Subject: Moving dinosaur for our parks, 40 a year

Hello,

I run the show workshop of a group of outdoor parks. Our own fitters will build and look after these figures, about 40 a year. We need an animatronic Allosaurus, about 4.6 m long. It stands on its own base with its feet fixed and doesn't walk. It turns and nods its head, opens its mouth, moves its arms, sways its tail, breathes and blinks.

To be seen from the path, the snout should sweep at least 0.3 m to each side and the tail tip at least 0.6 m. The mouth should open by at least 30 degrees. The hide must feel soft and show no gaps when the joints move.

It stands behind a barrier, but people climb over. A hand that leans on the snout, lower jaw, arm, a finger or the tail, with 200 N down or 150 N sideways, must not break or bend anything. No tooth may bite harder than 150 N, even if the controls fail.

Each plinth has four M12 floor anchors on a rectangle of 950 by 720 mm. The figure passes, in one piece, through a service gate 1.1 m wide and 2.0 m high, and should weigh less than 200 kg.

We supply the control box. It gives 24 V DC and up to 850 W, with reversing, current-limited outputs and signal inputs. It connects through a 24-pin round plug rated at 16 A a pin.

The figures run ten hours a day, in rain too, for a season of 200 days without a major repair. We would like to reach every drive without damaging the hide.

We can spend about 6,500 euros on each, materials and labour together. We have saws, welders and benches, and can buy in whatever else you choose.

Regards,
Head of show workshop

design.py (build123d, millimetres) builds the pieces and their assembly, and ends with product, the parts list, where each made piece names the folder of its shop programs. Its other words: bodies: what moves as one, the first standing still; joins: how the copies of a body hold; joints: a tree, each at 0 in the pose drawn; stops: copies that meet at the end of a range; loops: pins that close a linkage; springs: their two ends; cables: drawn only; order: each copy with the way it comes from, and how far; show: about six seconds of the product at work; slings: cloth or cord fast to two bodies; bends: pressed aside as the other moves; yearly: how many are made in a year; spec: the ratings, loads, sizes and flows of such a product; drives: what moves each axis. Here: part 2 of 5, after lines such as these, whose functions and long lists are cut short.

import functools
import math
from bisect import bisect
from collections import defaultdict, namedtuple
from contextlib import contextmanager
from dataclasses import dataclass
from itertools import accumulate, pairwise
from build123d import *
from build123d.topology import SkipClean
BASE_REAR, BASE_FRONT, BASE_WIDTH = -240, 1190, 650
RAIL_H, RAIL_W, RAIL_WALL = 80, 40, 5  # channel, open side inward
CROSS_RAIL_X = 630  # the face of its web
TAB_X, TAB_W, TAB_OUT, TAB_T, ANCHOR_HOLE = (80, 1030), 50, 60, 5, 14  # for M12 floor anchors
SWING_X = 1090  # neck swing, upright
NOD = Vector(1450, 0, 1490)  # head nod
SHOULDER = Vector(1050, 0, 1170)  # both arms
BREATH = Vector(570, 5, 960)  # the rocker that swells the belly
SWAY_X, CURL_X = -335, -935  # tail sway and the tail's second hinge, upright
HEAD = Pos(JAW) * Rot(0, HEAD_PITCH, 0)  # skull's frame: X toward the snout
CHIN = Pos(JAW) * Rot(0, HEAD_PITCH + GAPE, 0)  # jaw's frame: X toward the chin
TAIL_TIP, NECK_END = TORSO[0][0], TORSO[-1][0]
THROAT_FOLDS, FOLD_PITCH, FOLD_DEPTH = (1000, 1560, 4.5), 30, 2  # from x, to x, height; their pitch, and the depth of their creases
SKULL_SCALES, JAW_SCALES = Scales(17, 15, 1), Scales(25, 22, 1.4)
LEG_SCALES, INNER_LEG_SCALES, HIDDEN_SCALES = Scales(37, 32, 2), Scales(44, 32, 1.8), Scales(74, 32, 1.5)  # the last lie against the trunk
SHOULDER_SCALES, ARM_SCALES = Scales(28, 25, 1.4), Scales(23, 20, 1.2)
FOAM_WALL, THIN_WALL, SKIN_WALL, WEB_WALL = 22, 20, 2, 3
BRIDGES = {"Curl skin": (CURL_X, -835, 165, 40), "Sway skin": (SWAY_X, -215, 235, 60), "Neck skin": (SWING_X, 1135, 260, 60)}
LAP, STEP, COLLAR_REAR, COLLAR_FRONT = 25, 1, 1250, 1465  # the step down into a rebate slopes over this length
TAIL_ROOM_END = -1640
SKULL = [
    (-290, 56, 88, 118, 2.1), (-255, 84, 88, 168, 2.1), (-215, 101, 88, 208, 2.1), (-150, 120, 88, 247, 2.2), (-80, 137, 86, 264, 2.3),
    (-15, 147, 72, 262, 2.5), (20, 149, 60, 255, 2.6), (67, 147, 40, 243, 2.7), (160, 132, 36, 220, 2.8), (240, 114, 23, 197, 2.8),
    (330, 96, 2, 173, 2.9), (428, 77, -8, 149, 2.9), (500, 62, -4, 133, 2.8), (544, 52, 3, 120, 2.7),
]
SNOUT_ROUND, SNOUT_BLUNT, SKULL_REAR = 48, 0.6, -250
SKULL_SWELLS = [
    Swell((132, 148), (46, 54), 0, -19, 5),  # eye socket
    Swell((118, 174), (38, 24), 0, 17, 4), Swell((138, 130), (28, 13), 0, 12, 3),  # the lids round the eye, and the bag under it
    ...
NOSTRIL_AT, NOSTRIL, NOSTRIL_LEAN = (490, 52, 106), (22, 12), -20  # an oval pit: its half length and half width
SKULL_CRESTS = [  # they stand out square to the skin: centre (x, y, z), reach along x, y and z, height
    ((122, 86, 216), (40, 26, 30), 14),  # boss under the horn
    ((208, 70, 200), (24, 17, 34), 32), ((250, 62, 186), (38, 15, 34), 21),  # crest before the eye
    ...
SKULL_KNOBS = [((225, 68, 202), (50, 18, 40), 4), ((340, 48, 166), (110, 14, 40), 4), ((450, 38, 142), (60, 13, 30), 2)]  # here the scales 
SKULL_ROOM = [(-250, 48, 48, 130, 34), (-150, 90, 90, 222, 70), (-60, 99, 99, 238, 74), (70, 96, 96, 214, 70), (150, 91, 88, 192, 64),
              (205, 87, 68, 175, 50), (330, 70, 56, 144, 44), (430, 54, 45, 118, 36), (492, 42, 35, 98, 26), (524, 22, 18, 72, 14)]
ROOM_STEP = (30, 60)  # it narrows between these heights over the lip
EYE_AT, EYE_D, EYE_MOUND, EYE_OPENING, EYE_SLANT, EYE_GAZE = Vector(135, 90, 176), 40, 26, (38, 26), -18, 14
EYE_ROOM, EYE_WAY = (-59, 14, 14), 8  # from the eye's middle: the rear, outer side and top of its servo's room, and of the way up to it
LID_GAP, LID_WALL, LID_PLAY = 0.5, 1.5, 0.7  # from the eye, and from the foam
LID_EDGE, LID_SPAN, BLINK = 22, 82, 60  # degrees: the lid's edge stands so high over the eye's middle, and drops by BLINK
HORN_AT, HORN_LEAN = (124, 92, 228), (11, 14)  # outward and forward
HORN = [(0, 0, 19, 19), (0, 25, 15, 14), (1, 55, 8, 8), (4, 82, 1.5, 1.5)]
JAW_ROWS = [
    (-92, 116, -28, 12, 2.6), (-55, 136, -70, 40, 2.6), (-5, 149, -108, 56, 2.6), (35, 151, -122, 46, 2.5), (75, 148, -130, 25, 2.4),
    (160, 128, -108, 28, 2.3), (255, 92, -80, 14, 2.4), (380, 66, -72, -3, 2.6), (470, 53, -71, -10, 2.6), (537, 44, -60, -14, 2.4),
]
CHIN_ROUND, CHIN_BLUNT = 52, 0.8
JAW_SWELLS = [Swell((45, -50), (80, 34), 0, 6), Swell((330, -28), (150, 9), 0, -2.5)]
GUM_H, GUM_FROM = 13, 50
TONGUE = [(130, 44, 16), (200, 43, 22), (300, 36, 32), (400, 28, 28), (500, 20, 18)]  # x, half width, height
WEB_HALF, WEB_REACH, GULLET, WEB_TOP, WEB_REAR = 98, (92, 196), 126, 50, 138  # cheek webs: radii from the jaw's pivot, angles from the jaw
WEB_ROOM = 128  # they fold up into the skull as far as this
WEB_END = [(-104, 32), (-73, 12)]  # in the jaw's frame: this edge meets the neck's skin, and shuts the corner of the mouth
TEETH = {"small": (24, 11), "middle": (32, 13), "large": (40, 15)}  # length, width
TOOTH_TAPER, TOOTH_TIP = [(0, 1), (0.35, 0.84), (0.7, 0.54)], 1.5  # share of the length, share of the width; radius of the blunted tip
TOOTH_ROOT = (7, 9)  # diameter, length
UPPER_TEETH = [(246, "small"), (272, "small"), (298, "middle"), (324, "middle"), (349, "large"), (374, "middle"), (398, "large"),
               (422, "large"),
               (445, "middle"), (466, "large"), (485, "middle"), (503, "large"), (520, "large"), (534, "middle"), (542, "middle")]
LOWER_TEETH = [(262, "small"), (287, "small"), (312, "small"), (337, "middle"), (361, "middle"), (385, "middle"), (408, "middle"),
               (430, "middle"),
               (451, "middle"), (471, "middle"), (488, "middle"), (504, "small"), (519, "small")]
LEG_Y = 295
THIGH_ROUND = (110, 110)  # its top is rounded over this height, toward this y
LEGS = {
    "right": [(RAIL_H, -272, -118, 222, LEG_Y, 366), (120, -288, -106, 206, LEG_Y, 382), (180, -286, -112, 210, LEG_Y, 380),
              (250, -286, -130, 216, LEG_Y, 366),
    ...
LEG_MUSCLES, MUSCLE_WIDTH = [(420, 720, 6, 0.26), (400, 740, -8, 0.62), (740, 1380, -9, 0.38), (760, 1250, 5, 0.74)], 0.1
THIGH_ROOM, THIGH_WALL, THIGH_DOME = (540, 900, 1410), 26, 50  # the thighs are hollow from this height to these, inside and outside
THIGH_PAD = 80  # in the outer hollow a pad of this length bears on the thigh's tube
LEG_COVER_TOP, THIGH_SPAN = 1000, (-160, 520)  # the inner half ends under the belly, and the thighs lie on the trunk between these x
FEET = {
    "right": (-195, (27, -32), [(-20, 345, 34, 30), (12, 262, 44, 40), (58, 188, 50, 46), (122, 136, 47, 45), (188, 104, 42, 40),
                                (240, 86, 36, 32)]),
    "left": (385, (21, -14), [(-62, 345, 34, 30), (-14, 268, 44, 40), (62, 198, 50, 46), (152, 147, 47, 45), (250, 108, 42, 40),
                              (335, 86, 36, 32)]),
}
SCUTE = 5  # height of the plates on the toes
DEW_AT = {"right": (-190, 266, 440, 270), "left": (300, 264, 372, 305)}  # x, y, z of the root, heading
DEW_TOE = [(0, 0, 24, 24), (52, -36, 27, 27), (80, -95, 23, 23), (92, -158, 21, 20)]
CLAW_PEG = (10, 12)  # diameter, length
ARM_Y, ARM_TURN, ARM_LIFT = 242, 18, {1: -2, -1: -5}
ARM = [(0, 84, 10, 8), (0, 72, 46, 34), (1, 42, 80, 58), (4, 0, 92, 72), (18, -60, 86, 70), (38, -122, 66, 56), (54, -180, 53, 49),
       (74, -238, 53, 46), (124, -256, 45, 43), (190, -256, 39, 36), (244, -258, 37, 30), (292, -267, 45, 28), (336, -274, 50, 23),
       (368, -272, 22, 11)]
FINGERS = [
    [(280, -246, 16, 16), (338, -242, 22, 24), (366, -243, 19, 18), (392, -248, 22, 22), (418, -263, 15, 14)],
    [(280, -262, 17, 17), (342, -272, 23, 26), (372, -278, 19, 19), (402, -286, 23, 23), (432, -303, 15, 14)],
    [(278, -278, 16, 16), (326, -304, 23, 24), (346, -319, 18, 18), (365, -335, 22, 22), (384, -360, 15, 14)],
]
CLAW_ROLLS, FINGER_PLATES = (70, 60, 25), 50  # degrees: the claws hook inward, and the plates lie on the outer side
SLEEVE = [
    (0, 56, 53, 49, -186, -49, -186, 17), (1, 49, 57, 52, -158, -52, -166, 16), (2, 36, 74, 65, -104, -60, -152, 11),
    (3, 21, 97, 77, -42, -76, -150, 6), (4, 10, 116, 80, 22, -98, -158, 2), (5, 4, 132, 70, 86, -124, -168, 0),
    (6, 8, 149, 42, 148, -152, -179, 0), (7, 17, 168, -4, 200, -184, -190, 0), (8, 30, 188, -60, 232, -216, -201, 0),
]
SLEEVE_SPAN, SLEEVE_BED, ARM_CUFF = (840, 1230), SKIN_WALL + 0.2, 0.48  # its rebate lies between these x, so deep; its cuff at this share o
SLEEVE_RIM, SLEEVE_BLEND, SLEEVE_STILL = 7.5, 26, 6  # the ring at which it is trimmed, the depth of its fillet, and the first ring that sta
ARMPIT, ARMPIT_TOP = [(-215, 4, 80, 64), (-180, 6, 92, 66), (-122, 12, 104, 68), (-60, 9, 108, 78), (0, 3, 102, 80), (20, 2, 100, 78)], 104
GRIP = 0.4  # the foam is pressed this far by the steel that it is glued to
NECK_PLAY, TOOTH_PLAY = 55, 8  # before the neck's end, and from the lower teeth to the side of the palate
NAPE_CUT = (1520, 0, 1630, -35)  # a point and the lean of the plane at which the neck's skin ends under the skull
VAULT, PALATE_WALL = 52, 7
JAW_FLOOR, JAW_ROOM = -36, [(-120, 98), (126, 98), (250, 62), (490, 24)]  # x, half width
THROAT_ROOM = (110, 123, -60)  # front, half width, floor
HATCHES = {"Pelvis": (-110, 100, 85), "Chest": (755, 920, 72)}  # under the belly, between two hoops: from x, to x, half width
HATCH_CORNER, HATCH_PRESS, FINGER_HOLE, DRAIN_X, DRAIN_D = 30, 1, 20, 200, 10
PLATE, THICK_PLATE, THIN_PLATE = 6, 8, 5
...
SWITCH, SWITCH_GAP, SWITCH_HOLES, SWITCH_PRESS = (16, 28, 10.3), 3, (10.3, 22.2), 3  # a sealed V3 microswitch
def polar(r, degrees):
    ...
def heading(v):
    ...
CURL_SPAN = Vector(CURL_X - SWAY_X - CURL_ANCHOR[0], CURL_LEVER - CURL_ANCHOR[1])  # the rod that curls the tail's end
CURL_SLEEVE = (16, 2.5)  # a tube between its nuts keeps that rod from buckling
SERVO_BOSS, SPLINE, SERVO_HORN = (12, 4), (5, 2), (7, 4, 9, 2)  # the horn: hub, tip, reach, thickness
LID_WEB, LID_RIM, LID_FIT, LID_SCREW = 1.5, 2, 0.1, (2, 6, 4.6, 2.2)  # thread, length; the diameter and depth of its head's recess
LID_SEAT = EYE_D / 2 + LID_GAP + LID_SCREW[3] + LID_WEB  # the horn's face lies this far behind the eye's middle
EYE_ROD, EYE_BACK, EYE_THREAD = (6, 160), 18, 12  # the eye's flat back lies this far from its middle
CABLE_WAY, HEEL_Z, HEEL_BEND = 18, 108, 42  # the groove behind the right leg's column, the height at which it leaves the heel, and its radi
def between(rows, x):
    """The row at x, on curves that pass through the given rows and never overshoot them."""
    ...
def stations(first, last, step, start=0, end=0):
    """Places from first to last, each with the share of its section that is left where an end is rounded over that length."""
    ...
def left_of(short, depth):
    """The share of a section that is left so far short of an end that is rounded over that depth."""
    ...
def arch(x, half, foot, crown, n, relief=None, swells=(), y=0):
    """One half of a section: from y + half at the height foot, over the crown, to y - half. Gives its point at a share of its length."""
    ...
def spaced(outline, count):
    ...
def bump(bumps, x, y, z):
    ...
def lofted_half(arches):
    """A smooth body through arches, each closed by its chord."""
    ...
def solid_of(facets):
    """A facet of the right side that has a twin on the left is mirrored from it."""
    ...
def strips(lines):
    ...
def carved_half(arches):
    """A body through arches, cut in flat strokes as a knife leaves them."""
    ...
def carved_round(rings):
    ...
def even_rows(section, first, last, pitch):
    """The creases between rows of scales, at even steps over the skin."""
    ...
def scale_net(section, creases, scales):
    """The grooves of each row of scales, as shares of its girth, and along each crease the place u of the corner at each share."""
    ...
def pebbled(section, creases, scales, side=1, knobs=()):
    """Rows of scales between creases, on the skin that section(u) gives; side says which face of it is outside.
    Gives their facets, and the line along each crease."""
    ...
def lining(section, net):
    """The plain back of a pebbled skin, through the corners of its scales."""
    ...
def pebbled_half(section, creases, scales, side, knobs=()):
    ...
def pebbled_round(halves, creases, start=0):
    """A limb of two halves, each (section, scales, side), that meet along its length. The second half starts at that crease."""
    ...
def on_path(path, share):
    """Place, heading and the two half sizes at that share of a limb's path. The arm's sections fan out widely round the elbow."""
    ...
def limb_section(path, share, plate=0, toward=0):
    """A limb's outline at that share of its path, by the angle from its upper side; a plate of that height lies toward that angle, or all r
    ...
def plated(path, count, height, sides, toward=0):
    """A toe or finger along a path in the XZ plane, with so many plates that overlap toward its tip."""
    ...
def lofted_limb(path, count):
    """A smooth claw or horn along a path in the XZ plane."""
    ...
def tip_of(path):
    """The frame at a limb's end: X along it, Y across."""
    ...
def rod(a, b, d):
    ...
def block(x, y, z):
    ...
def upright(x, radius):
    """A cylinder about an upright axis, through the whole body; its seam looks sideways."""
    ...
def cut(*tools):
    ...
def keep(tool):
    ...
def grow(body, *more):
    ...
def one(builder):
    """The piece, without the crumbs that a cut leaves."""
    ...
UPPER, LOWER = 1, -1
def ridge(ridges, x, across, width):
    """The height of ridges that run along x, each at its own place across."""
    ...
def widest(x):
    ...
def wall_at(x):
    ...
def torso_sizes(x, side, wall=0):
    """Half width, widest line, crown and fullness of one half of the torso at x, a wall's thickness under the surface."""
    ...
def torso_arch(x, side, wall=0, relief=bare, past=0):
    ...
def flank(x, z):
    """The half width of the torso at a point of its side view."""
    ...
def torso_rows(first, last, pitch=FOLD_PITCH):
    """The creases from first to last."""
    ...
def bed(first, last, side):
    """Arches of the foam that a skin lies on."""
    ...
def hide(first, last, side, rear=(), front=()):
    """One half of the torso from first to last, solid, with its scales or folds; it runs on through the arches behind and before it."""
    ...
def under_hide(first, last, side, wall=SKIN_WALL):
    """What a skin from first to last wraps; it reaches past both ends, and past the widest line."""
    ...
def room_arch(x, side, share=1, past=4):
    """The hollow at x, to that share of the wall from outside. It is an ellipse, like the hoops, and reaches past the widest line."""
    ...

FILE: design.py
def room(first, last, side, share=1):
    """Its sections lie closer in the neck."""
    places = torso_rows(first - 10, last + 10)
    return carved_half([room_arch(x, side, share) for x in places if x > SWING_X - 150 or x % (2 * FOLD_PITCH) != FOLD_PITCH])


def slab(*ends):
    """The whole figure between two values of x."""
    return block(sorted(ends), (-500, 500), (500, 1900))


def skin_ends(name):
    """The x of a skin's edge, and of the farthest point of its seam."""
    axis, edge, seam, _ = BRIDGES[name]
    return edge, axis + math.copysign(seam, axis)


def within_seam(name, inset=0, gap=0):
    """All that lies on the fixed side of a skin's seam, or of the gap before it."""
    axis, edge, seam, _ = BRIDGES[name]
    way = math.copysign(1, axis)
    return upright(axis - way * gap, seam - inset) + slab(way * max(abs(axis) - gap, abs(edge) + LAP), axis - way * 600)


def skin_bed(name, side):
    """The foam of the fixed side, from a skin's edge to the gap before its seam."""
    edge, far = skin_ends(name)
    return bed(*sorted((edge, far - math.copysign(BRIDGES[name][3] - 5, far))), side)


def joint_gap(name, gap=True):
    """All that lies beyond the gap before a skin's seam, or beyond the seam."""
    edge, far = skin_ends(name)
    return slab(edge, 2 * far) - within_seam(name, gap=BRIDGES[name][3] * gap)


def torso_ring(x, wall=0, count=16):
    upper, lower = (spaced(torso_arch(x, side, wall), count) for side in (UPPER, LOWER))
    return upper + lower[-2:0:-1]


@functools.cache
def flank_solid(first, last, wall=0, pitch=FOLD_PITCH):
    """The left side of the torso without its scales, which the thighs and the shoulders' skins are fitted to."""
    rings = [torso_ring(x, wall, 20) for x in torso_rows(first, last, pitch)]
    return carved_half([ring[-10:] + ring[:11] for ring in rings])


@functools.cache
def neck_ball(wall=0):
    """The neck's round end, over which the skull and the jaw turn, and room before it."""
    rings = [torso_ring(x, wall) for x, _ in stations(1300 + 5 * wall, NECK_END - 15, 22)]
    return carved_round([*rings, [p + Vector(NECK_PLAY - wall, 0) for p in rings[-1]]])


def arm_place(side, lift=1):
    return Pos(SHOULDER.X, side * ARM_Y, SHOULDER.Z) * Rot(0, -lift * ARM_LIFT[side], 0) * Rot(0, 0, -side * ARM_TURN)


@functools.cache
def armpit(side, wall=0):
    rings = []
    for z, f in stations(ARMPIT[0][0] - wall, ARMPIT_TOP - wall, 30, end=ARMPIT_TOP - ARMPIT[-1][0] - wall):
        _, x, long, wide = between(ARMPIT, min(z, ARMPIT[-1][0]))
        rings.append([Vector(x + (long - wall) * f * math.sin(a), (wide - wall) * f * math.cos(a), z)
                      for a in ((k + 0.5) * math.tau / 20 for k in range(20))])
    return arm_place(side) * carved_round(rings)


def sleeve_section(u, side, wall=0):
    """A ring of a shoulder's skin, that far under its outside. It starts in the armpit, and runs round by the front."""
    def ring(u):
        _, x, long, outer_y, outer_z, inner_y, inner_z, lean = between(SLEEVE, u)
        outer, inner = Vector(x, side * outer_y, outer_z), Vector(x, side * inner_y, inner_z)
        fore = Vector(long, 0, 0).rotate(Axis.Y, -lean)
        frame = Plane(arm_place(side, min(max((SLEEVE_STILL - u) / (SLEEVE_STILL - 1), 0), 1)))
        centre, fore, up = (frame.x_dir * v.X + frame.y_dir * v.Y + frame.z_dir * v.Z for v in ((outer + inner) / 2, fore, (outer - inner) / 2))
        blend = SLEEVE_BLEND * min(max(u - 0.5, 0.01) / 2, 1)

        def point(t):
            x, y, z = frame.origin + centre + fore * math.sin(math.tau * t) - up * math.cos(math.tau * t)
            own, body = side * y, flank(x, z)
            return Vector(x, side * (max(own, body) + max(2 * blend - abs(own - body), 0) ** 2 / (8 * blend)), z)
        return point

    if not wall:
        return ring(u)
    here, ahead = ring(u), ring(u + 0.01)
    return lambda t: (p := here(t)) + (here(t + 0.002) - p).cross(ahead(t) - p).normalized() * -side * wall


def sleeve_rim(side, u=SLEEVE_RIM):
    """All that lies within the rim of a shoulder's skin, seen from the side."""
    return pocket([Vector(p.X, p.Z) for p in spaced(sleeve_section(u, side), 40)[:-1]], sorted((side * 60, side * 400)))


@functools.cache
def shoulder_bed(side):
    """The rebate for a shoulder's skin, and the armpit within it."""
    body = flank_solid(*SLEEVE_SPAN, SLEEVE_BED)
    with SkipClean():
        return sleeve_rim(side) - (body if side > 0 else body.mirror(Plane.XZ)), armpit(side) & sleeve_rim(side, SLEEVE_RIM - 1)


def sleeve_creases(side):
    return even_rows(lambda u: lambda t: sleeve_section(u, side)(0.3 + 0.4 * t), 0, SLEEVE_RIM, SHOULDER_SCALES.pitch)


def border(lines):
    return [lines[0], [line[-1] for line in lines], lines[-1][::-1], [line[0] for line in lines[::-1]]]


def sleeve_half(u, side, outside, wall=0):
    ring = sleeve_section(u, side, wall)
    return lambda t: ring(t / 2 + (0.25 if outside else 0.75))


def make_sleeve(side, outside):
    """The skin over a shoulder, or the gusset under it. Its rim is glued into a rebate of the flank and its cuff round the arm;
    between them it stretches and folds."""
    face, creases = functools.partial(sleeve_half, side=side, outside=outside), sleeve_creases(side)
    facets, lines = pebbled(face, creases, SHOULDER_SCALES, side)
    back, inside = lining(functools.partial(face, wall=SKIN_WALL), scale_net(face, creases, SHOULDER_SCALES))
    with BuildPart() as p:
        grow(solid_of([*facets, *back, *(facet for edges in zip(border(lines), border(inside)) for facet in strips(edges))]))
    return one(p)


def make_trunk_half(side, *openings):
    (rear, rear_end), (front, front_end) = skin_ends("Sway skin"), skin_ends("Neck skin")
    hip = block((HIP[0] - COLUMN / 2 - CABLE_WAY, HIP[0] + COLUMN / 2), (-400, 400), (HIP[1] - COLUMN / 2, HIP[1] + COLUMN / 2))
    with BuildPart() as p:
        grow(hide(rear + STEP, front - STEP, side, skin_bed("Sway skin", side), skin_bed("Neck skin", side)))
        cut(room(rear_end, front_end, side), joint_gap("Sway skin"), joint_gap("Neck skin"), hip, *shoulder_bed(1), *shoulder_bed(-1), *openings)
    return one(p)


def make_back():
    return make_trunk_half(UPPER)


def hatch_way(name, press=0):
    rear, front, half = HATCHES[name]
    with BuildSketch(Plane.XY.offset(700)) as plan:
        with Locations(((rear + front) / 2, 0)):
            RectangleRounded(front - rear + 2 * press, 2 * (half + press), HATCH_CORNER + press)
    return Solid.extrude(plan.sketch.face(), (0, 0, 350))


def make_belly():
    return make_trunk_half(LOWER, *map(hatch_way, HATCHES), upright(DRAIN_X, DRAIN_D / 2))


def make_hatch(name):
    """A foam plug that a finger pulls out: behind the one lie the board and the tail's drive, behind the other the drives of arms and neck."""
    rear, front, _ = HATCHES[name]
    ends = (rear - HATCH_CORNER / 2, front + HATCH_CORNER / 2)
    with BuildPart() as p:
        grow(hide(*ends, LOWER))
        keep(hatch_way(name, HATCH_PRESS))
        cut(room(*ends, LOWER), upright((rear + front) / 2, FINGER_HOLE / 2))
    return one(p)


def make_bridge_skin(name, side):
    edge, far = skin_ends(name)
    ends = sorted((edge, far + math.copysign(2, far)))
    with SkipClean():
        inside = under_hide(*ends, side) & within_seam(name, SKIN_WALL)
    tuck = sorted((far, far - math.copysign(BRIDGES[name][2] / 2, far)))
    with BuildPart() as p:
        grow(hide(*ends, side))
        cut(inside, joint_gap(name, False), room(*tuck, side), *(sleeve_rim(s) for s in (1, -1) if name == "Neck skin"))
    return one(p)


def make_collar(side):
    """The foam on the neck's hoops; it carries the nod's skin as far as the skull."""
    with BuildPart() as p:
        grow(carved_half(bed(COLLAR_REAR, COLLAR_FRONT, side)))
        cut(within_seam("Neck skin"), room(COLLAR_REAR, COLLAR_FRONT, side))
    return one(p)


def make_nod_skin(side):
    """It is glued over a lap at each end: on the collar, and inside skull and jaw, whose rims slide over it. Its front edge is turned in."""
    nape = Pos(*NAPE_CUT[:3]) * Rot(0, NAPE_CUT[3], 0) * block((0, 200), (-200, 200), (-300, 300))
    with BuildPart() as p:
        grow(hide(COLLAR_REAR, NECK_END, side))
        cut(under_hide(COLLAR_REAR, NECK_END - SKIN_WALL - 3, side), within_seam("Neck skin"), room(NECK_END, NECK_END, side), *[nape] * (side == UPPER))
    return one(p)


def make_tail_root(side):
    (edge, far), front = skin_ends("Curl skin"), SWAY_X - 100
    with BuildPart() as p:
        grow(hide(edge + STEP, front, side, skin_bed("Curl skin", side)))
        cut(room(far, front, side), joint_gap("Curl skin"), within_seam("Sway skin"))
    return one(p)


def tail_room(side, share=1, first=TAIL_ROOM_END):
    arches = []
    for x, f in stations(first, CURL_X - 60, 60, start=50):
        half, mid, crown, _ = torso_sizes(x, side, share * wall_at(x))
        arches.append(spaced(arch(x, half * f, mid - side * 2, mid + (crown - mid) * f, 2), 12))
    return carved_half(arches)


def make_tail_end(side):
    with BuildPart() as p:
        grow(hide(TAIL_TIP, CURL_X - 90, side))
        cut(tail_room(side), within_seam("Curl skin"), tip_rod_bed(side))
    return one(p)


def band(points, left, right):
    """The outline of a strip along points (x, z), so wide to either side."""
    points = [Vector(p) for p in points]
    ways = [heading(b - a) for a, b in zip(points, points[1:])]
    turns = [(a, (b - a + 180) % 360 - 180) for a, b in zip(ways[:1] + ways, ways + ways[-1:])]
    out = [polar(1 / math.cos(math.radians(turn / 2)), a + turn / 2 + 90) for a, turn in turns]
    return [p + v * left for p, v in zip(points, out)] + [p - v * right for p, v in zip(points, out)][::-1]


def pocket(outline, y):
    """What an outline in the XZ plane sweeps from y[0] to y[1]."""
    return Solid.extrude(Face(Wire.make_polygon([(p.X, y[0], p.Y) for p in outline])), (0, y[1] - y[0], 0))


def tip_rod_bed(side):
    """A groove for the rod in the tail's tip, open toward the other half."""
    deep, points = TIP_ROD / 2 + 2, tip_rod_points()
    points[-1] += (points[-1] - points[-2]).normalized() * 3
    return pocket(band(points, *((30, deep) if side == UPPER else (deep, 30))), (GRIP - TIP_ROD / 2, TIP_ROD / 2 - GRIP))


def skull_arch(x):
    _, half, lip, top, n = between(SKULL, x)
    share = left_of(SKULL[-1][0] - x, SNOUT_ROUND)
    return arch(x, half * share, lip, lip + (top - lip) * share ** SNOUT_BLUNT, n,
                lambda x, y, z, high: bump(SKULL_CRESTS, x, y, z) * share, SKULL_SWELLS)


def head_half(rows, section, scales, side, knobs=()):
    """Skull or jaw, covered with scales."""
    return pebbled_half(section, even_rows(section, rows[0][0], rows[-1][0] - 0.5, scales.pitch), scales, side, knobs)


def skull_room(out=0):
    """Flat sides, stepped in over the palate, and a flat top with two facets in each corner."""
    sections = []
    for x, low, half, top, corner in SKULL_ROOM:
        low, half, top, short = low + out, half + out, top + out, corner * math.tan(math.radians(15))
        step, wall = (corner - short) / (1 + math.sqrt(3)), top - corner + short
        under, over = (min(between(SKULL, x)[2] + high, wall - k) for high, k in zip(ROOM_STEP, (10, 5)))
        side = [(low, -60), (low, under), (half, over), (half, wall), (half - step, top - step), (half - corner + short, top)]
        sections.append([Vector(x, y, z) for y, z in side + [(-y, z) for y, z in side[::-1]]])
    return carved_half(sections)


def tooth_places(upper):
    """Size and place of each tooth, in the skull's or the jaw's frame; a tooth points along its own Z."""
    rows, rounding, inset = (SKULL, SNOUT_ROUND, 12) if upper else (JAW_ROWS, CHIN_ROUND, 13)
    places = []
    for x, size in UPPER_TEETH if upper else LOWER_TEETH:
        row = between(rows, x)
        a = math.asin(max(x - rows[-1][0] + rounding, 0) / rounding)
        at, y = min(x, rows[-1][0] - rounding) + (rounding - inset) * math.sin(a), (row[1] - inset) * math.cos(a)
        if not upper:  # the lower row shuts inside the palate's vault
            y = min(y, between(SKULL_ROOM, at)[1] - PALATE_WALL - TOOTH_PLAY)
        z = between(rows, at)[2] + 1 if upper else between(rows, at)[3] + GUM_H - 3
        places += [(size, Pos(at, s * y, z) * Rot(180 * upper, 0, 0)) for s in (1, -1)]
    return places


def tooth_socket(place, size):
    return place * (rod((0, 0, -TOOTH_ROOT[1]), (0, 0, 1), TOOTH_ROOT[0]) + rod((0, 0, 0), (0, 0, 12), TEETH[size][1]))


def horn_place(side):
    return Pos(HORN_AT[0], side * HORN_AT[1], HORN_AT[2]) * Rot(-side * HORN_LEAN[0], HORN_LEAN[1], 0)


def eye_place(side):
    return Pos(EYE_AT.X, side * EYE_AT.Y, EYE_AT.Z)


def eye_opening(side):
    long, high = EYE_OPENING
    corners = [Vector(s * long / 2, 0).rotate(Axis.Z, EYE_SLANT) for s in (1, -1)]
    with BuildSketch(Plane.XZ) as almond:
        with BuildLine():
            for s in (1, -1):
                ThreePointArc(corners[0], Vector(0, s * high / 2).rotate(Axis.Z, EYE_SLANT), corners[1])
        make_face()
    return eye_place(side) * Rot(0, 0, -side * EYE_GAZE) * Solid.extrude(almond.sketch.face(), (0, side * 60, 0))


def eye_room(side, out=0):
    """For the eye and its lid, and for the servo behind them; it is open toward the mouth, so that the skull slips over them."""
    reach, (rear, outer, top) = EYE_D / 2 + LID_GAP + LID_WALL + LID_PLAY + out, EYE_ROOM
    ball = Solid.make_sphere(reach, Plane.XZ) + rod((0, 0, 0), (0, -side * 60, 0), 2 * reach - 1)
    inward = sorted((side * (outer + out), -side * 60))
    servo = block((rear - out, -EYE_D / 2 + 3), inward, (-top - 4 - out, top + out))
    return eye_place(side) * (ball + servo + block((rear - out, reach - 4), sorted((side * (EYE_WAY + out), -side * 60)), (-100, -4)))


def web_room(out=0):
    return block((-WEB_REACH[0] - out, WEB_REACH[1] + 4 + out), (-WEB_HALF - 3 - out, WEB_HALF + 3 + out), (-50, WEB_ROOM + out))


def horn_socket(side):
    return horn_place(side) * (rod((0, 0, -CLAW_PEG[1]), (0, 0, 1), CLAW_PEG[0]) + rod((0, 0, 0), (0, 0, 60), 2 * HORN[0][3] - 1))


def nostril(side):
    with BuildPart() as p:
        with BuildSketch():
            Ellipse(*NOSTRIL)
            split(bisect_by=Plane.XZ, keep=Keep.BOTTOM if side > 0 else Keep.TOP)
        revolve(axis=Axis.X)
    return Pos(NOSTRIL_AT[0], side * NOSTRIL_AT[1], NOSTRIL_AT[2]) * Rot(0, -NOSTRIL_LEAN, 0) * p.part.solid()


def make_skull():
    hollow = skull_room() + block((SKULL[0][0] - 10, SKULL_REAR), (-200, 200), (0, 300)) + web_room()
    nostrils, eyes = [nostril(s) for s in (1, -1)], [eye_room(s) + eye_opening(s) for s in (1, -1)]
    with BuildPart() as p:
        grow(head_half(SKULL, skull_arch, SKULL_SCALES, UPPER, SKULL_KNOBS), *(eye_place(s) * Solid.make_sphere(EYE_MOUND) for s in (1, -1)))
        cut(HEAD.inverse() * neck_ball(), hollow + eyes, *map(horn_socket, (1, -1)), *nostrils,
            *(tooth_socket(place, size) for size, place in tooth_places(True)))
    return one(p)


def palate_arch(x, f, wall):
    half, lip = between(SKULL_ROOM, min(x, SKULL_ROOM[-2][0]))[1] + 1, between(SKULL, x)[2]
    return spaced(arch(x, (half - wall) * f, lip + 2 - bool(wall) * 4, lip + 2 + (VAULT - wall) * (0.4 + 0.6 * f), 3.5), 16)


def palate_body(wall=0):
    places = stations(GULLET - 20 - wall, SKULL_ROOM[-1][0] + 1 - wall, 20, end=40 - wall / 2)
    return carved_half([palate_arch(x, f, wall) for x, f in places])


def make_palate():
    with BuildPart() as p:
        grow(palate_body())
        cut(palate_body(PALATE_WALL))
        cut(rod((0, -150, 0), (0, 150, 0), 2 * GULLET))
        cut(*(block((0, WEB_REACH[1] + 4), y, (-50, 150)) for y in ((WEB_HALF - WEB_WALL, 150), (-150, WEB_WALL - WEB_HALF))))
    return one(p)


def jaw_arch(x):
    _, half, under, lip, n = between(JAW_ROWS, x)
    share = left_of(JAW_ROWS[-1][0] - x, CHIN_ROUND)
    return arch(x, half * share, lip, lip + (under - lip) * share ** CHIN_BLUNT, n, swells=JAW_SWELLS)


def jaw_room(out=0):
    with BuildSketch(Plane.XY.offset(JAW_FLOOR - out)) as plan:
        Polygon(*[(x + out, -y - out) for x, y in JAW_ROOM], *[(x + out, y + out) for x, y in JAW_ROOM[::-1]], align=None)
    return Solid.extrude(plan.sketch.face(), (0, 0, 150))


def throat_room(out=0):
    x, half, floor = THROAT_ROOM
    return block((-200, x + out), (-half - out, half + out), (floor - out, 150))


def make_jaw():
    with BuildPart() as p:
        grow(head_half(JAW_ROWS, jaw_arch, JAW_SCALES, LOWER))
        cut(CHIN.inverse() * neck_ball(), jaw_room() + throat_room())
    return one(p)


def make_gums():
    """The lower lip, the gums and the floor of the mouth."""
    outer = []
    for x, f in stations(GUM_FROM, JAW_ROWS[-1][0], 14, end=CHIN_ROUND):
        _, half, _, lip, _ = between(JAW_ROWS, x)
        outer.append(spaced(arch(x, half * f, lip, lip + GUM_H * min((x - GUM_FROM + 35) / 90, 1), 5), 30))
    with BuildPart() as p:
        grow(carved_half(outer))
        cut(block((0, GULLET), (-WEB_HALF, WEB_HALF), (-50, 100)))
        cut(*(tooth_socket(place, size) for size, place in tooth_places(False)))
    return one(p)


def make_tongue():
    arches = []
    for x, f in stations(TONGUE[0][0], TONGUE[-1][0], 4, end=30):
        _, half, height = between(TONGUE, x)
        floor = between(JAW_ROWS, x)[3] + GUM_H - 0.5
        arches.append(spaced(arch(x, half * f, floor, floor + height * f, 2.4, lambda x, y, z, high: -4 * f * high ** 30), 16))
    with BuildPart() as p:
        add(lofted_half(arches))
    return one(p)


def make_cheek_webs():
    """Both cheek webs and the gullet between them, in the jaw's frame."""
    near, far = WEB_REACH
    foot, corner = WEB_END[-1][1], (far, between(JAW_ROWS, far)[3] + GUM_H - 1)
    with BuildPart() as p:
        with BuildSketch(Plane.XZ):
            with BuildLine():
                Polyline(polar(far, WEB_TOP), polar(near, WEB_REAR), *WEB_END, (GULLET, foot), (GULLET, corner[1]), corner)
                ThreePointArc(corner, polar(far - 26, WEB_TOP * 0.6), polar(far, WEB_TOP))
            make_face()
        extrude(amount=WEB_HALF, both=True)
        with BuildSketch(Plane.XZ):
            Circle(2 * far)
            Circle(GULLET, mode=Mode.SUBTRACT)
            Circle(GULLET - WEB_WALL)
        extrude(amount=WEB_HALF - WEB_WALL, both=True, mode=Mode.SUBTRACT)
    return one(p)


def make_tooth(size):
    length, width = TEETH[size]
    with BuildPart() as p:
        with BuildSketch(Plane.XZ):
            Polygon((0, length), (0, -TOOTH_ROOT[1]), (TOOTH_ROOT[0] / 2, -TOOTH_ROOT[1]), (TOOTH_ROOT[0] / 2, 0),
                    *((wide * width / 2, share * length) for share, wide in TOOTH_TAPER),
                    (TOOTH_TIP, length - TOOTH_TIP), (TOOTH_TIP / 2, length), align=None)
        revolve(axis=Axis.Z)
    return p.part


def make_claw(path):
    """A claw or horn on its peg."""
    at, way, *_ = on_path(path, 0)
    with BuildPart() as p:
        add(lofted_limb(path, 20))
        grow(rod(at - way * CLAW_PEG[1], at + way * 3, CLAW_PEG[0]))
    return one(p)


def make_eyelid():
    """A segment of a ball about the eye's middle, with its axis along Z; the servo's horn lies in the pocket of its hub."""
    inner, (thread, _, recess, _) = EYE_D / 2 + LID_GAP, LID_SCREW
    with BuildPart() as p:
        with BuildSketch(Plane.XZ.rotated((0, 0, -LID_SPAN / 2))):
            Circle(inner + LID_WALL)
            Circle(inner, mode=Mode.SUBTRACT)
            Rectangle(EYE_D, 2 * EYE_D, align=(Align.MIN, Align.CENTER), mode=Mode.INTERSECT)
        revolve(axis=Axis.Z, revolution_arc=LID_SPAN)
        extrude(Pos(0, 0, -inner) * horn_outline(LID_RIM), amount=LID_SEAT + SERVO_HORN[3] - inner, dir=(0, 0, -1))
        extrude(Pos(0, 0, -LID_SEAT) * horn_outline(LID_FIT), amount=SERVO_HORN[3], dir=(0, 0, -1), mode=Mode.SUBTRACT)
        cut(rod((0, 0, LID_WEB - LID_SEAT), (0, 0, EYE_D), recess), rod((0, 0, -LID_SEAT), (0, 0, 0), thread + 0.2))
    return p.part


def claw_place(limb_path, claw_path, roll=0):
    """Sets a claw's root square on the end of a toe or finger, rolled about its peg."""
    _, way, *_ = on_path(claw_path, 0)
    return tip_of(limb_path) * Rot(-roll, 0, 0) * Rot(0, math.degrees(math.atan2(way.Z, way.X)), 0)


def peg_hole(path):
    return tip_of(path) * rod((-CLAW_PEG[1], 0, 0), (2, 0, 0), CLAW_PEG[0])


def toe_places(leg):
    """Outer toe, inner toe and dew toe, as on a leg of the left side."""
    x, turns, _ = FEET[leg]
    *root, heading = DEW_AT[leg]
    return [Pos(x, LEG_Y, 0) * Rot(0, 0, a) for a in turns] + [Pos(*root) * Rot(0, 0, heading)]


def leg_arch(leg, z, outside):
    """The outer or the inner half of a leg's section, from the front to the rear."""
    rows = LEGS[leg]
    f = left_of(rows[-1][0] - z, THIGH_ROUND[0])
    _, rear, front, *across = between(rows, z)
    inner, mid, outer = (THIGH_ROUND[1] + (y - THIGH_ROUND[1]) * f for y in across)

    def relief(z, x, y, high):
        return ridge(LEG_MUSCLES, z, (x - rear) / (front - rear), MUSCLE_WIDTH)

    outline = arch(z, (front - rear) / 2 * f, mid, outer if outside else inner, 2.15, relief, y=(front + rear) / 2)
    return lambda t: Vector((p := outline(t)).Y, p.Z, p.X)

def leg_solid(leg, outside):
    """The outer half of a leg of the left side, with the whole top of the thigh, or the inner half."""
    outer, inner = (functools.partial(leg_arch, leg, outside=half) for half in (True, False))
    low = even_rows(outer, LEGS[leg][0][0], LEG_COVER_TOP, LEG_SCALES.pitch)
    if not outside:
        return pebbled_half(inner, low, INNER_LEG_SCALES, -1)
    high = even_rows(outer, LEG_COVER_TOP, LEGS[leg][-1][0] - 2, LEG_SCALES.pitch)
    return pebbled_round([(outer, LEG_SCALES, 1), (inner, HIDDEN_SCALES, -1)], low + high[1:], len(low) - 1)


@functools.cache
def toe_solid(leg):
    return plated(FEET[leg][2], 15, SCUTE, 16)


@functools.cache
def dew_solid():
    return plated(DEW_TOE, 9, SCUTE / 2, 12)


def thigh_room(leg, outside, out=0):
    """The hollow of the outer or the inner half; it is open toward the other half, and toward the trunk."""
    side, wall, arches = 1 if outside else -1, THIGH_WALL - out, []
    for z, f in stations(THIGH_ROOM[0] - out, THIGH_ROOM[1 + outside] + out, 70, THIGH_DOME, THIGH_DOME):
        _, rear, front, inner, mid, outer = between(LEGS[leg], z)
        half, deep = ((front - rear) / 2 - wall) * f, (abs((outer if outside else inner) - mid) - wall) * f
        outline = spaced(arch(z, half, mid - side * 2, mid + side * deep, 2.15, y=(front + rear) / 2), 8)
        ends = [Vector(z, p.Y, LEG_Y - side * 200) for p in (outline[0], outline[-1])]
        arches.append([Vector(p.Y, p.Z, p.X) for p in (ends[0], *outline, ends[1])])
    knee, hip = map(Vector, COLUMNS[leg][2:])
    pad = [(knee + hip) / 2 + (hip - knee).normalized() * s * (THIGH_PAD / 2 - out) for s in (-1, 1)]
    return carved_half(arches) - pocket(band(pad, *[COLUMN / 2 - out] * 2), (LEG_Y + out, 500)) if outside else carved_half(arches)


def gusset_places(leg):
    """Over ankle, knee and hip, in the side view; the first two lie along the leg, and the hip's stands upright."""
    _, ankle, knee, hip = map(Vector, COLUMNS[leg])
    points = [Vector(COLUMNS[leg][0]), ankle, knee, hip, hip + Vector(0, 300)]
    return [Pos(b) * Rot(0, 0, (heading(b - a) + heading(c - b)) / 2 if k < 2 else 90)
            for k, (a, b, c) in enumerate(zip(points, points[1:], points[2:]))]


def leg_pockets(leg, outside):
    """The beds of the column, its gussets and its foot plate; the right leg also takes the main cable, and the left one's inner toe
    lies across the cross rail."""
    points, half, cable = COLUMNS[leg], COLUMN / 2, CABLE_WAY * (leg == "right")
    y = (0, LEG_Y + half - GRIP) if outside else (LEG_Y - half + GRIP, 400)
    foot = points[0][0]
    beds = [pocket(band([(foot, RAIL_H), *points[1:]], half + 1 + cable, half + 1), y),
            block((foot - FOOT_PLATE[0] / 2, foot + FOOT_PLATE[0] / 2), (LEG_Y - FOOT_PLATE[1] / 2, LEG_Y + FOOT_PLATE[1] / 2),
                  (0, RAIL_H + THICK_PLATE))]
    corners = [(i * (GUSSET[0] / 2 + 1), k * (GUSSET[1] / 2 + 1)) for i, k in ((1, 1), (-1, 1), (-1, -1), (1, -1))]
    over = (0, LEG_Y + half + THIN_PLATE) if outside else (LEG_Y - half - THIN_PLATE, 400)
    beds += [pocket([(place * Pos(*c)).position for c in corners], over) for place in gusset_places(leg)[:3 if outside else 2]]
    if outside:
        beds.append(block((HIP[0] - half - 8 - cable, HIP[0] + half), (0, LEG_Y + half - GRIP), (HIP[1] - half - 40, HIP[1] + half)))
    if leg == "left" and not outside:
        beds.append(block((CROSS_RAIL_X - RAIL_W - 1, CROSS_RAIL_X + 1), (0, LEG_Y), (0, RAIL_H)))
    if cable:
        low, high, corner = HEEL_Z - cable / 2, HEEL_Z + cable / 2, foot - half - cable
        way_out = [(foot - 120, low), (foot - half - 4, low), (foot - half - 4, high + HEEL_BEND - cable),
                   (corner + 2, high + HEEL_BEND - cable), (corner - HEEL_BEND + cable, high), (foot - 120, high)]
        beds.append(pocket([Vector(p) for p in way_out], (LEG_Y - cable / 2, LEG_Y + cable / 2)))
    return beds


def arm_pockets():
    """The beds of the shaft and its hub, the tube, the palm and the finger wires."""
    tube, thin = ARM_TUBE / 2 - GRIP, FINGER_WIRE / 2 - GRIP
    wires = [[WRIST + polar(r, way) for r in (FINGER_SPAN[0] - 1, FINGER_SPAN[1] + 1)] for way in FINGER_WAYS]
    return [block((-21, 21), (-21, 21), (-16, 16)),
            block((-11, 36), (-100, 0), (-10, 10)),
            pocket(band(ARM_BONE, 17, 13), (-tube, tube)),
            pocket([WRIST + p * 1.05 - Vector(1, 0) for p in palm_outline()], (-THICK_PLATE / 2, THICK_PLATE / 2)),
            *(pocket(band(wire, FINGER_WIRE / 2 + 1, FINGER_WIRE / 2 + 1), (-thin, thin)) for wire in wires)]


def make_leg(leg, outside):
    """One half of a leg, with its toes."""
    toe, (outer_toe, inner_toe, dew) = FEET[leg][2], toe_places(leg)
    other_half = block((-600, 1000), (0, LEG_Y) if outside else (LEG_Y, 600), (-10, LEG_COVER_TOP))
    with BuildPart() as p:
        grow(leg_solid(leg, outside), *([outer_toe * toe_solid(leg)] if outside else [inner_toe * toe_solid(leg), dew * dew_solid()]))
        cut(other_half + leg_pockets(leg, outside), flank_solid(*THIGH_SPAN, pitch=2 * FOLD_PITCH), thigh_room(leg, outside),
            outer_toe * peg_hole(toe), inner_toe * peg_hole(toe), dew * peg_hole(DEW_TOE))
    return one(p) if leg == "left" else one(p).mirror(Plane.XZ)


def arm_half(share, side):
    point = limb_section(ARM, share)
    return lambda t: point(side * math.pi * t)


@functools.cache
def arm_solid():
    """The left arm with its hand, in its own frame. Over the elbow it is plain, and pared to lie under the shoulder's skin."""
    halves = [(functools.partial(arm_half, side=s), ARM_SCALES, s) for s in (1, -1)]
    sections = [limb_section(ARM, (ARM_CUFF + 0.01) * k / 12, GRIP - SKIN_WALL, None) for k in range(13)]
    with BuildPart() as p:
        grow(carved_round([[point(math.tau * (i + 0.5) / 20) for i in range(20)] for point in sections]),
             pebbled_round(halves, even_rows(halves[0][0], ARM_CUFF, 1, ARM_SCALES.pitch)),
             *(plated(finger, 12, SCUTE / 2, 12, FINGER_PLATES) for finger in FINGERS))
        cut(Solid.fuse(*arm_pockets()), *map(peg_hole, FINGERS))
    return one(p)


@functools.cache
def make_arm(side, outside):
    """One half of an arm."""
    if side < 0:
        return make_arm(1, outside).mirror(Plane.XZ)
    whole = arm_solid()
    with BuildPart() as p:
        grow(whole)
        keep(block((-200, 600), (0, 200) if outside else (-200, 0), (-500, 200)))
    return one(p)


# ---------------------------------------------------------------- sawn pieces

Sawn = namedtuple("Sawn", "section length start end", defaults=(0, 0))  # start, end: lean of the cuts, in degrees


def square(size, wall=TUBE_WALL):
    return {"type": "box", "w": size, "h": size, "wall": wall, "r": 2 * wall}


def column_cuts(leg):
    """Each bone of a leg column: its foot, its rise, and its blank. Knee and ankle are mitred, both ends lie level."""
    points = [Vector(p) for p in COLUMNS[leg]]
    ways = [heading(b - a) for a, b in zip(points, points[1:])]
    cuts = [90, (ways[0] + ways[1]) / 2, (ways[1] + ways[2]) / 2, 90]
    return [(a, way, Sawn(square(COLUMN, COLUMN_WALL), (b - a).length, way - cuts[k], way - cuts[k + 1]))
            for k, (a, b, way) in enumerate(zip(points, points[1:], ways))]


FORK = BEAM + 2 * PLATE
TAIL_RUN = Vector(TAIL_TUBE[1]) - Vector(TAIL_TUBE[0])
TAIL_DROOP = heading(-TAIL_RUN)
CHANNEL = {"type": "channel", "w": RAIL_H, "h": RAIL_W, "wall": RAIL_WALL}
SAWN = {
    "Long rail": Sawn(CHANNEL, BASE_FRONT - BASE_REAR, 45, -45),
    "End rail": Sawn(CHANNEL, BASE_WIDTH, 45, -45),
    "Cross rail": Sawn(CHANNEL, BASE_WIDTH - 2 * RAIL_W),
    **{f"{leg.title()} {bone}": blank for leg in COLUMNS for bone, (*_, blank) in zip(BONES, column_cuts(leg))},
    "Hip beam": Sawn(square(COLUMN, COLUMN_WALL), 2 * LEG_Y + COLUMN),
    "Chord": Sawn(square(CHORD), TRUSS_FRONT - TRUSS_REAR),
    "Post": Sawn(square(CHORD), TRUSS_GAP - 2 * THICK_PLATE),
    "Diagonal": Sawn(square(BEAM), TRUSS_GAP * math.sqrt(2), -45, -45),
    "Swing hub": Sawn({"type": "rect", "w": CHORD, "h": CHORD}, HUB_H),
    "Neck beam": Sawn(square(BEAM, BEAM_WALL), NECK_L - BEAM_SHORT, NECK_RISE),
    "Breathing hanger": Sawn(square(BEAM), DECK - CHORD - BREATH.Z - BEAM_SHORT),
    "Tail beam": Sawn(square(TAIL_BEAM, BEAM_WALL), SWAY_X - CHORD / 2 - CURL_X - CURL_POST_X - TAIL_BEAM),
    "Curl post": Sawn(square(TAIL_BEAM, BEAM_WALL), CURL_POST_L),
    "Curl hub": Sawn({"type": "rect", "w": CURL_HUB, "h": CURL_HUB}, CURL_HUB_L),
    "Curl bridge": Sawn({"type": "channel", "w": BRIDGE[0], "h": BRIDGE[1], "wall": BRIDGE[2]}, BRIDGE[3]),
    "Tail tube": Sawn({"type": "tube", "d": TAIL_TUBE_D, "wall": BEAM_WALL}, TAIL_RUN.length, -TAIL_DROOP),
    "Stop pin": Sawn({"type": "round", "d": STOP_PIN}, FORK),
    "Finger wire": Sawn({"type": "round", "d": FINGER_WIRE}, FINGER_SPAN[1] - FINGER_SPAN[0]),
    "Snout tube": Sawn(square(SNOUT_TUBE), SNOUT_L),
    "Jaw bar": Sawn({"type": "rect", "w": JAW_BAR[1], "h": THIN_PLATE}, JAW_BAR[2]),
    "Arm hub": Sawn({"type": "rect", "w": ARM_HUB, "h": ARM_HUB}, ARM_HUB),
    "Pin keeper": Sawn({"type": "rect", "w": KEEPER, "h": KEEPER}, KEEPER_L),
    "Tip clamp": Sawn({"type": "rect", "w": TIP_CLAMP[0], "h": TIP_CLAMP[1]}, TIP_LAP),
    "Curl sleeve": Sawn({"type": "tube", "d": CURL_SLEEVE[0], "wall": CURL_SLEEVE[1]}, CURL_SPAN.length - 2 * (ROD_END[10][4] + 5)),
}


def make_sawn(name):
    """A length of section along X; the cuts lean toward Z."""
    section, length, start, end = SAWN[name]
    w, h, wall = (section.get(k) for k in ("w", "h", "wall"))
    with BuildPart() as p:
        with BuildSketch(Plane.YZ.offset(-RAIL_H)):
            if "d" in section:
                Circle(section["d"] / 2)
                if wall:
                    Circle(section["d"] / 2 - wall, mode=Mode.SUBTRACT)
            elif section["type"] == "rect":
                Rectangle(w, h)
            elif section["type"] == "box":
                RectangleRounded(w, h, section["r"])
                RectangleRounded(w - 2 * wall, h - 2 * wall, section["r"] - wall, mode=Mode.SUBTRACT)
            else:
                Rectangle(w, h, align=(Align.CENTER, Align.MIN))
                with Locations((0, wall)):
                    Rectangle(w - 2 * wall, h, align=(Align.CENTER, Align.MIN), mode=Mode.SUBTRACT)
        extrude(amount=length + 2 * RAIL_H)
        for x, lean, side in ((0, start, Keep.TOP), (length, end, Keep.BOTTOM)):
            split(bisect_by=Plane((x, 0, 0), z_dir=(1, 0, -math.tan(math.radians(lean)))), keep=side)
    return p.part


def make_swing_hub():
    with BuildPart() as p:
        add(make_sawn("Swing hub"))
        cut(rod((0, 0, 0), (HUB_H, 0, 0), SWING_SHAFT))
        cut(rod((HUB_BOLT_Z - HUB_FOOT, -CHORD, 0), (HUB_BOLT_Z - HUB_FOOT, CHORD, 0), HUB_BOLT_HOLE))
    return p.part


def make_curl_hub():
    """A bush is pressed into each end; the bore is reamed to H7 after welding."""
    with BuildPart() as p:
        add(make_sawn("Curl hub"))
        with Locations(Plane.YZ.offset(CURL_HUB_L), Plane.YZ.rotated((0, 0, 180))):
            CounterSinkHole(BIG_PIN[1] / 2, BIG_PIN[1] / 2 + LEAD_IN, counter_sink_angle=90)
    return p.part


def make_curl_bridge():
    """It stands on the tail plate, over the curl rod's front end."""
    with BuildPart() as p:
        add(make_sawn("Curl bridge"))
        cut(rod((BRIDGE[3] / 2, 0, 0), (BRIDGE[3] / 2, 0, BRIDGE[2]), CLEVIS_HOLE))
    return p.part


def make_tip_clamp():
    """The spring rod can't be welded: a spring pin through it keeps it from turning, and an M6 set screw from rattling."""
    wide = TIP_CLAMP[0]
    with BuildPart() as p:
        add(make_sawn("Tip clamp"))
        cut(rod((0, 0, 0), (TIP_LAP, 0, 0), TIP_ROD + TIP_PLAY))
        cut(rod((TIP_PIN, -wide, 0), (TIP_PIN, wide, 0), ARM_PIN), rod((TIP_SCREW, 0, 0), (TIP_SCREW, wide, 0), 6))
    return p.part


def make_snout_tube():
    """The eyes' rod passes through it."""
    with BuildPart() as p:
        add(make_sawn("Snout tube"))
        cut(rod(EYE_HOLE - Vector(0, SNOUT_TUBE), EYE_HOLE + Vector(0, SNOUT_TUBE), EYE_ROD[0] + CUT_PLAY))
    return p.part


def make_arm_hub():
    with BuildPart() as p:
        add(make_sawn("Arm hub"))
        cut(rod((0, 0, 0), (ARM_HUB, 0, 0), ARM_SHAFT), rod((ARM_HUB / 2, -ARM_HUB, 0), (ARM_HUB / 2, ARM_HUB, 0), ARM_PIN))
    return p.part


# ---------------------------------------------------------------- bent rod and tube

Bent = namedtuple("Bent", "d start way moves wall", defaults=(0,))  # a move is a straight length, or a bend (degrees, radius)


def through(points, d, radius, wall=0):
    """A rod that runs from point to point, with bends of one radius."""
    legs = [Vector(b) - Vector(a) for a, b in zip(points, points[1:])]
    turns = [(heading(b) - heading(a) + 180) % 360 - 180 for a, b in zip(legs, legs[1:])]
    taken = [0, *(radius * math.tan(math.radians(abs(t) / 2)) for t in turns), 0]
    moves = [m for k, leg in enumerate(legs) for m in (leg.length - taken[k] - taken[k + 1], *[(t, radius) for t in turns[k:k + 1]])]
    return Bent(d, Vector(points[0]), heading(legs[0]), moves, wall)


def quarter(half, height):
    """Flank and crown of a quarter oval, as two bends."""
    a = math.atan2(half, height)
    c, s = math.cos(a), math.sin(a)
    share = (1 - c) * (1 - s) - c * s
    return (math.degrees(a), (half * (1 - s) - height * c) / share), (90 - math.degrees(a), (height * (1 - c) - half * s) / share)


def hoop(x, wall, d):
    """Half an oval under the foam at x, about the widest line, from the top to the bottom."""
    (half, mid, top, _), (_, _, bottom, _) = (torso_sizes(x, side, wall) for side in (UPPER, LOWER))
    half, up, down = (round(v - d / 2 + 2 * GRIP) for v in (half, top - mid, mid - bottom))
    return Bent(d, Vector(0, up), 0, [(-angle, radius) for angle, radius in quarter(half, up)[::-1] + quarter(half, down)])


def centre_line(bent):
    at, way, edges = bent.start, bent.way, []
    for move in bent.moves:
        if isinstance(move, tuple):
            turn, radius = move
            centre = at + polar(radius, way + math.copysign(90, turn))
            edges.append(Edge.make_three_point_arc(*(centre + (at - centre).rotate(Axis.Z, turn * k / 2) for k in range(3))))
            way += turn
        else:
            edges.append(Edge.make_line(at, at + polar(move, way)))
        at = edges[-1] @ 1
    return Wire(edges)


def crossing(bent, start, way):
    """Where a line from start, along that way, meets the centre line."""
    return centre_line(bent).distance_to_with_closest_points(Edge.make_line(start, start + polar(600, way)))[1]


def across(x, side=1):
    """The plane of a hoop."""
    return Location(Plane((x, 0, widest(x)), x_dir=(0, side, 0), z_dir=(side, 0, 0)))


def stringer(turn):
    """It lies in a plane along the trunk, and is bent over each hoop until it rests on all."""
    bows = [BENT[f"Trunk hoop {k}"] for k in range(1, len(TRUNK_HOOPS) + 1)]
    lines = [Rot(-turn, 0, 0) * Pos(0, 0, -STRINGER_Z) * across(x) * centre_line(bow) for x, bow in zip(TRUNK_HOOPS, bows)]
    points = [Vector(x, line.distance_to_with_closest_points(Edge.make_line((x, 0), (x, 600)))[1].Y + ROD)
              for x, line in zip(TRUNK_HOOPS, lines)]
    for _ in range(4):
        ends = [a + (a - b).normalized() * ROD for a, b in (points[:2], points[:-3:-1])]
        rod_now = through([ends[0], *points[1:-1], ends[1]], ROD, 3 * ROD)
        points = [p + Vector(0, ROD - 0.025 - centre_line(rod_now).distance_to(line)) for p, line in zip(points, lines)]
    return rod_now


def arch_rod(half, corner, depth):
    return Bent(ROD, Vector(half, -depth), 90, [depth - corner, (90, corner), 2 * (half - corner), (90, corner), depth - corner])


def breathing_bow():
    """Its lowest point lies on the origin."""
    (span, radius), (turn, end) = BOW, BOW_END
    start = Vector(0, radius) + polar(radius - end, -90 - span / 2) + polar(end, -90 - span / 2 - turn)
    return Bent(RIB_ROD, start, -span / 2 - turn, [BOW_END, BOW, BOW_END])


def jaw_fork():
    (x0, y0), (x1, y1) = JAW_FORK
    lean = heading(Vector(x1 - x0, y0 - y1))
    side = math.hypot(x1 - x0, y0 - y1)
    return Bent(JAW_ROD, Vector(x0, -y0), lean, [side, (180 - 2 * lean, y1 / math.cos(math.radians(lean))), side])


def tip_rod_points():
    a, b = (Vector(p) for p in TAIL_TUBE)
    way = heading(b - a)
    end = b + polar((TAIL_TUBE_D + TIP_CLAMP[1]) / 2, way - 90)
    return [end - polar(TIP_LAP, way), end + polar(25, way), *map(Vector, TIP_PATH)]


WRIST = Vector(ARM_BONE[-1])
WRIST_WAY = heading(WRIST - Vector(ARM_BONE[-2]))
Ribs = namedtuple("Ribs", "places d stay under", defaults=(0,))  # x of each hoop, its rod, its stay's rod, and what lies between it and the foam
HOOPS = {"Trunk": Ribs(TRUNK_HOOPS, ROD, ROD, ROD), "Neck": Ribs(NECK_HOOPS, RIB_ROD, NECK_STAY),
         "Tail": Ribs(ROOT_HOOPS + END_HOOPS, RIB_ROD, TAIL_STAY)}
BENT = {
    **{f"{part} hoop {k}": hoop(x, wall_at(x) + ribs.under, ribs.d) for part, ribs in HOOPS.items() for k, x in enumerate(ribs.places, 1)},
    **{f"Skull arch {k}": arch_rod(*sizes) for k, (_, *sizes) in enumerate(ARCHES, 1)},
    "Jaw fork": jaw_fork(),
    "Breathing bow": breathing_bow(),
    "Arm tube": through(ARM_BONE, ARM_TUBE, 3 * ARM_TUBE, ARM_WALL),
    "Tip rod": through(tip_rod_points(), TIP_ROD, 10 * TIP_ROD),
}
BENT |= {f"Stringer {k}": stringer(turn) for k, turn in enumerate(STRINGER_TURNS, 1)}


def make_bent(name):
    """A rod or tube, bent in the XY plane."""
    bent = BENT[name]
    with BuildPart() as p:
        with BuildSketch(Plane(bent.start, x_dir=(0, 0, 1), z_dir=polar(1, bent.way))):
            Circle(bent.d / 2)
            if bent.wall:
                Circle(bent.d / 2 - bent.wall, mode=Mode.SUBTRACT)
        sweep(path=centre_line(bent))
    return p.part


def make_tip_rod():
    start, onward = tip_rod_points()[:2]
    pin = start + polar(TIP_PIN, heading(onward - start))
    with BuildPart() as p:
        add(make_bent("Tip rod"))
        cut(rod(pin - Vector(0, 0, TIP_ROD), pin + Vector(0, 0, TIP_ROD), ARM_PIN))
    return p.part


def stay(part, k):
    """The rod that is welded across a beam and carries a hoop: its start, its way, its diameter and its length."""
    x, bow = HOOPS[part].places[k - 1], BENT[f"{part} hoop {k}"]
    d = END_STAY if x in (TRUNK_HOOPS[0], TRUNK_HOOPS[-1]) else HOOPS[part].stay
    at = x - (bow.d + d) / 2
    if part == "Trunk":
        low, high = (crossing(bow, Vector((CHORD + d) / 2, 0), way).Y for way in (-90, 90))
        return Vector(at, -(CHORD + d) / 2, widest(x) + low - 2), (0, 0, 1), d, round(high - low + 4)
    if part == "Neck":
        z = NOD.Z + (at - NOD.X) * math.tan(math.radians(NECK_RISE)) - (BEAM + d) / 2 / math.cos(math.radians(NECK_RISE))
    elif x in ROOT_HOOPS:
        z = TAIL_Z - (TAIL_BEAM + d) / 2
    else:
        (x0, z0), (x1, z1) = TAIL_TUBE
        z = z0 + (z1 - z0) * (at - x0) / (x1 - x0) - (TAIL_TUBE_D + d) / 2 * math.hypot(1, (z1 - z0) / (x1 - x0))
    half = round(crossing(bow, Vector(0, z - widest(x)), 0).X + 2)
    return Vector(at, -half, z), (0, 1, 0), d, 2 * half


STAYS = {f"{part} stay {k}": stay(part, k) for part, (places, *_) in HOOPS.items() for k in range(1, len(places) + 1)}
SAWN |= {name: Sawn({"type": "round", "d": d}, length) for name, (*_, d, length) in STAYS.items()}


# ---------------------------------------------------------------- laser-cut plates
# A hole of 2, 3, 8 or 10 is tapped, unless its comment says otherwise


def grid(across, along, x=0, y=0):
    return [(x + i * across / 2, y + k * along / 2) for i in (-1, 1) for k in (-1, 1)]


def belt(*circles):
    """The outline that a belt would take round these circles (centre, radius), which follow each other anticlockwise."""
    circles = [(Vector(c), r) for c, r in circles]
    ways = [heading(b - a) - math.degrees(math.acos((r - s) / (b - a).length))
            for (a, r), (b, s) in zip(circles, circles[1:] + circles[:1])]
    edges = []
    for k, (centre, r) in enumerate(circles):
        (ahead, s), wrap = circles[(k + 1) % len(circles)], (ways[k] - ways[k - 1]) % 360
        edges.append(Edge.make_three_point_arc(*(centre + polar(r, ways[k - 1] + wrap * i / 2) for i in range(3))))
        edges.append(Edge.make_line(centre + polar(r, ways[k]), ahead + polar(s, ways[k])))
    return Face(Wire(edges))


def plate(sketch, thickness):
    with BuildPart() as p:
        extrude(sketch.sketch, amount=thickness, dir=(0, 0, 1))
    return p.part


def blend(radius):
    """Rounds every inside corner of the sketch in hand."""
    offset(amount=radius)
    offset(amount=-radius)


def motor_bolts(drive):
    return [drive.motor + polar(MOTOR_PCD / 2, drive.can_way + a) for a in (0, 120, 240)]


def switch_screws(drive):
    return [(drive.switch * Pos(SWITCH_GAP + SWITCH[0] / 2 + s * SWITCH_HOLES[0] / 2, s * SWITCH_HOLES[1] / 2)).position for s in (1, -1)]


def make_anchor_tab():
    with BuildSketch() as s:
        Rectangle(TAB_W, TAB_OUT, align=(Align.CENTER, Align.MIN))
        fillet(s.vertices().group_by(Axis.Y)[-1], 8)
        with Locations((0, TAB_OUT - TAB_W / 2)):
            Circle(ANCHOR_HOLE / 2, mode=Mode.SUBTRACT)
    return plate(s, TAB_T)


def make_foot_plate():
    with BuildSketch() as s:
        RectangleRounded(*FOOT_PLATE, 12)
        with Locations((0, -COLUMN_DRAIN_IN)):
            Circle(COLUMN_DRAIN / 2, mode=Mode.SUBTRACT)  # a plain hole, which drains the column
    return plate(s, THICK_PLATE)


def make_hip_plate():
    """It caps a thigh, whose slanted end is longer than the hip beam is wide."""
    with BuildSketch() as s:
        RectangleRounded(*HIP_PLATE, 3)
    return plate(s, THICK_PLATE)


def make_gusset():
    with BuildSketch() as s:
        RectangleRounded(*GUSSET, 20)
    return plate(s, THIN_PLATE)
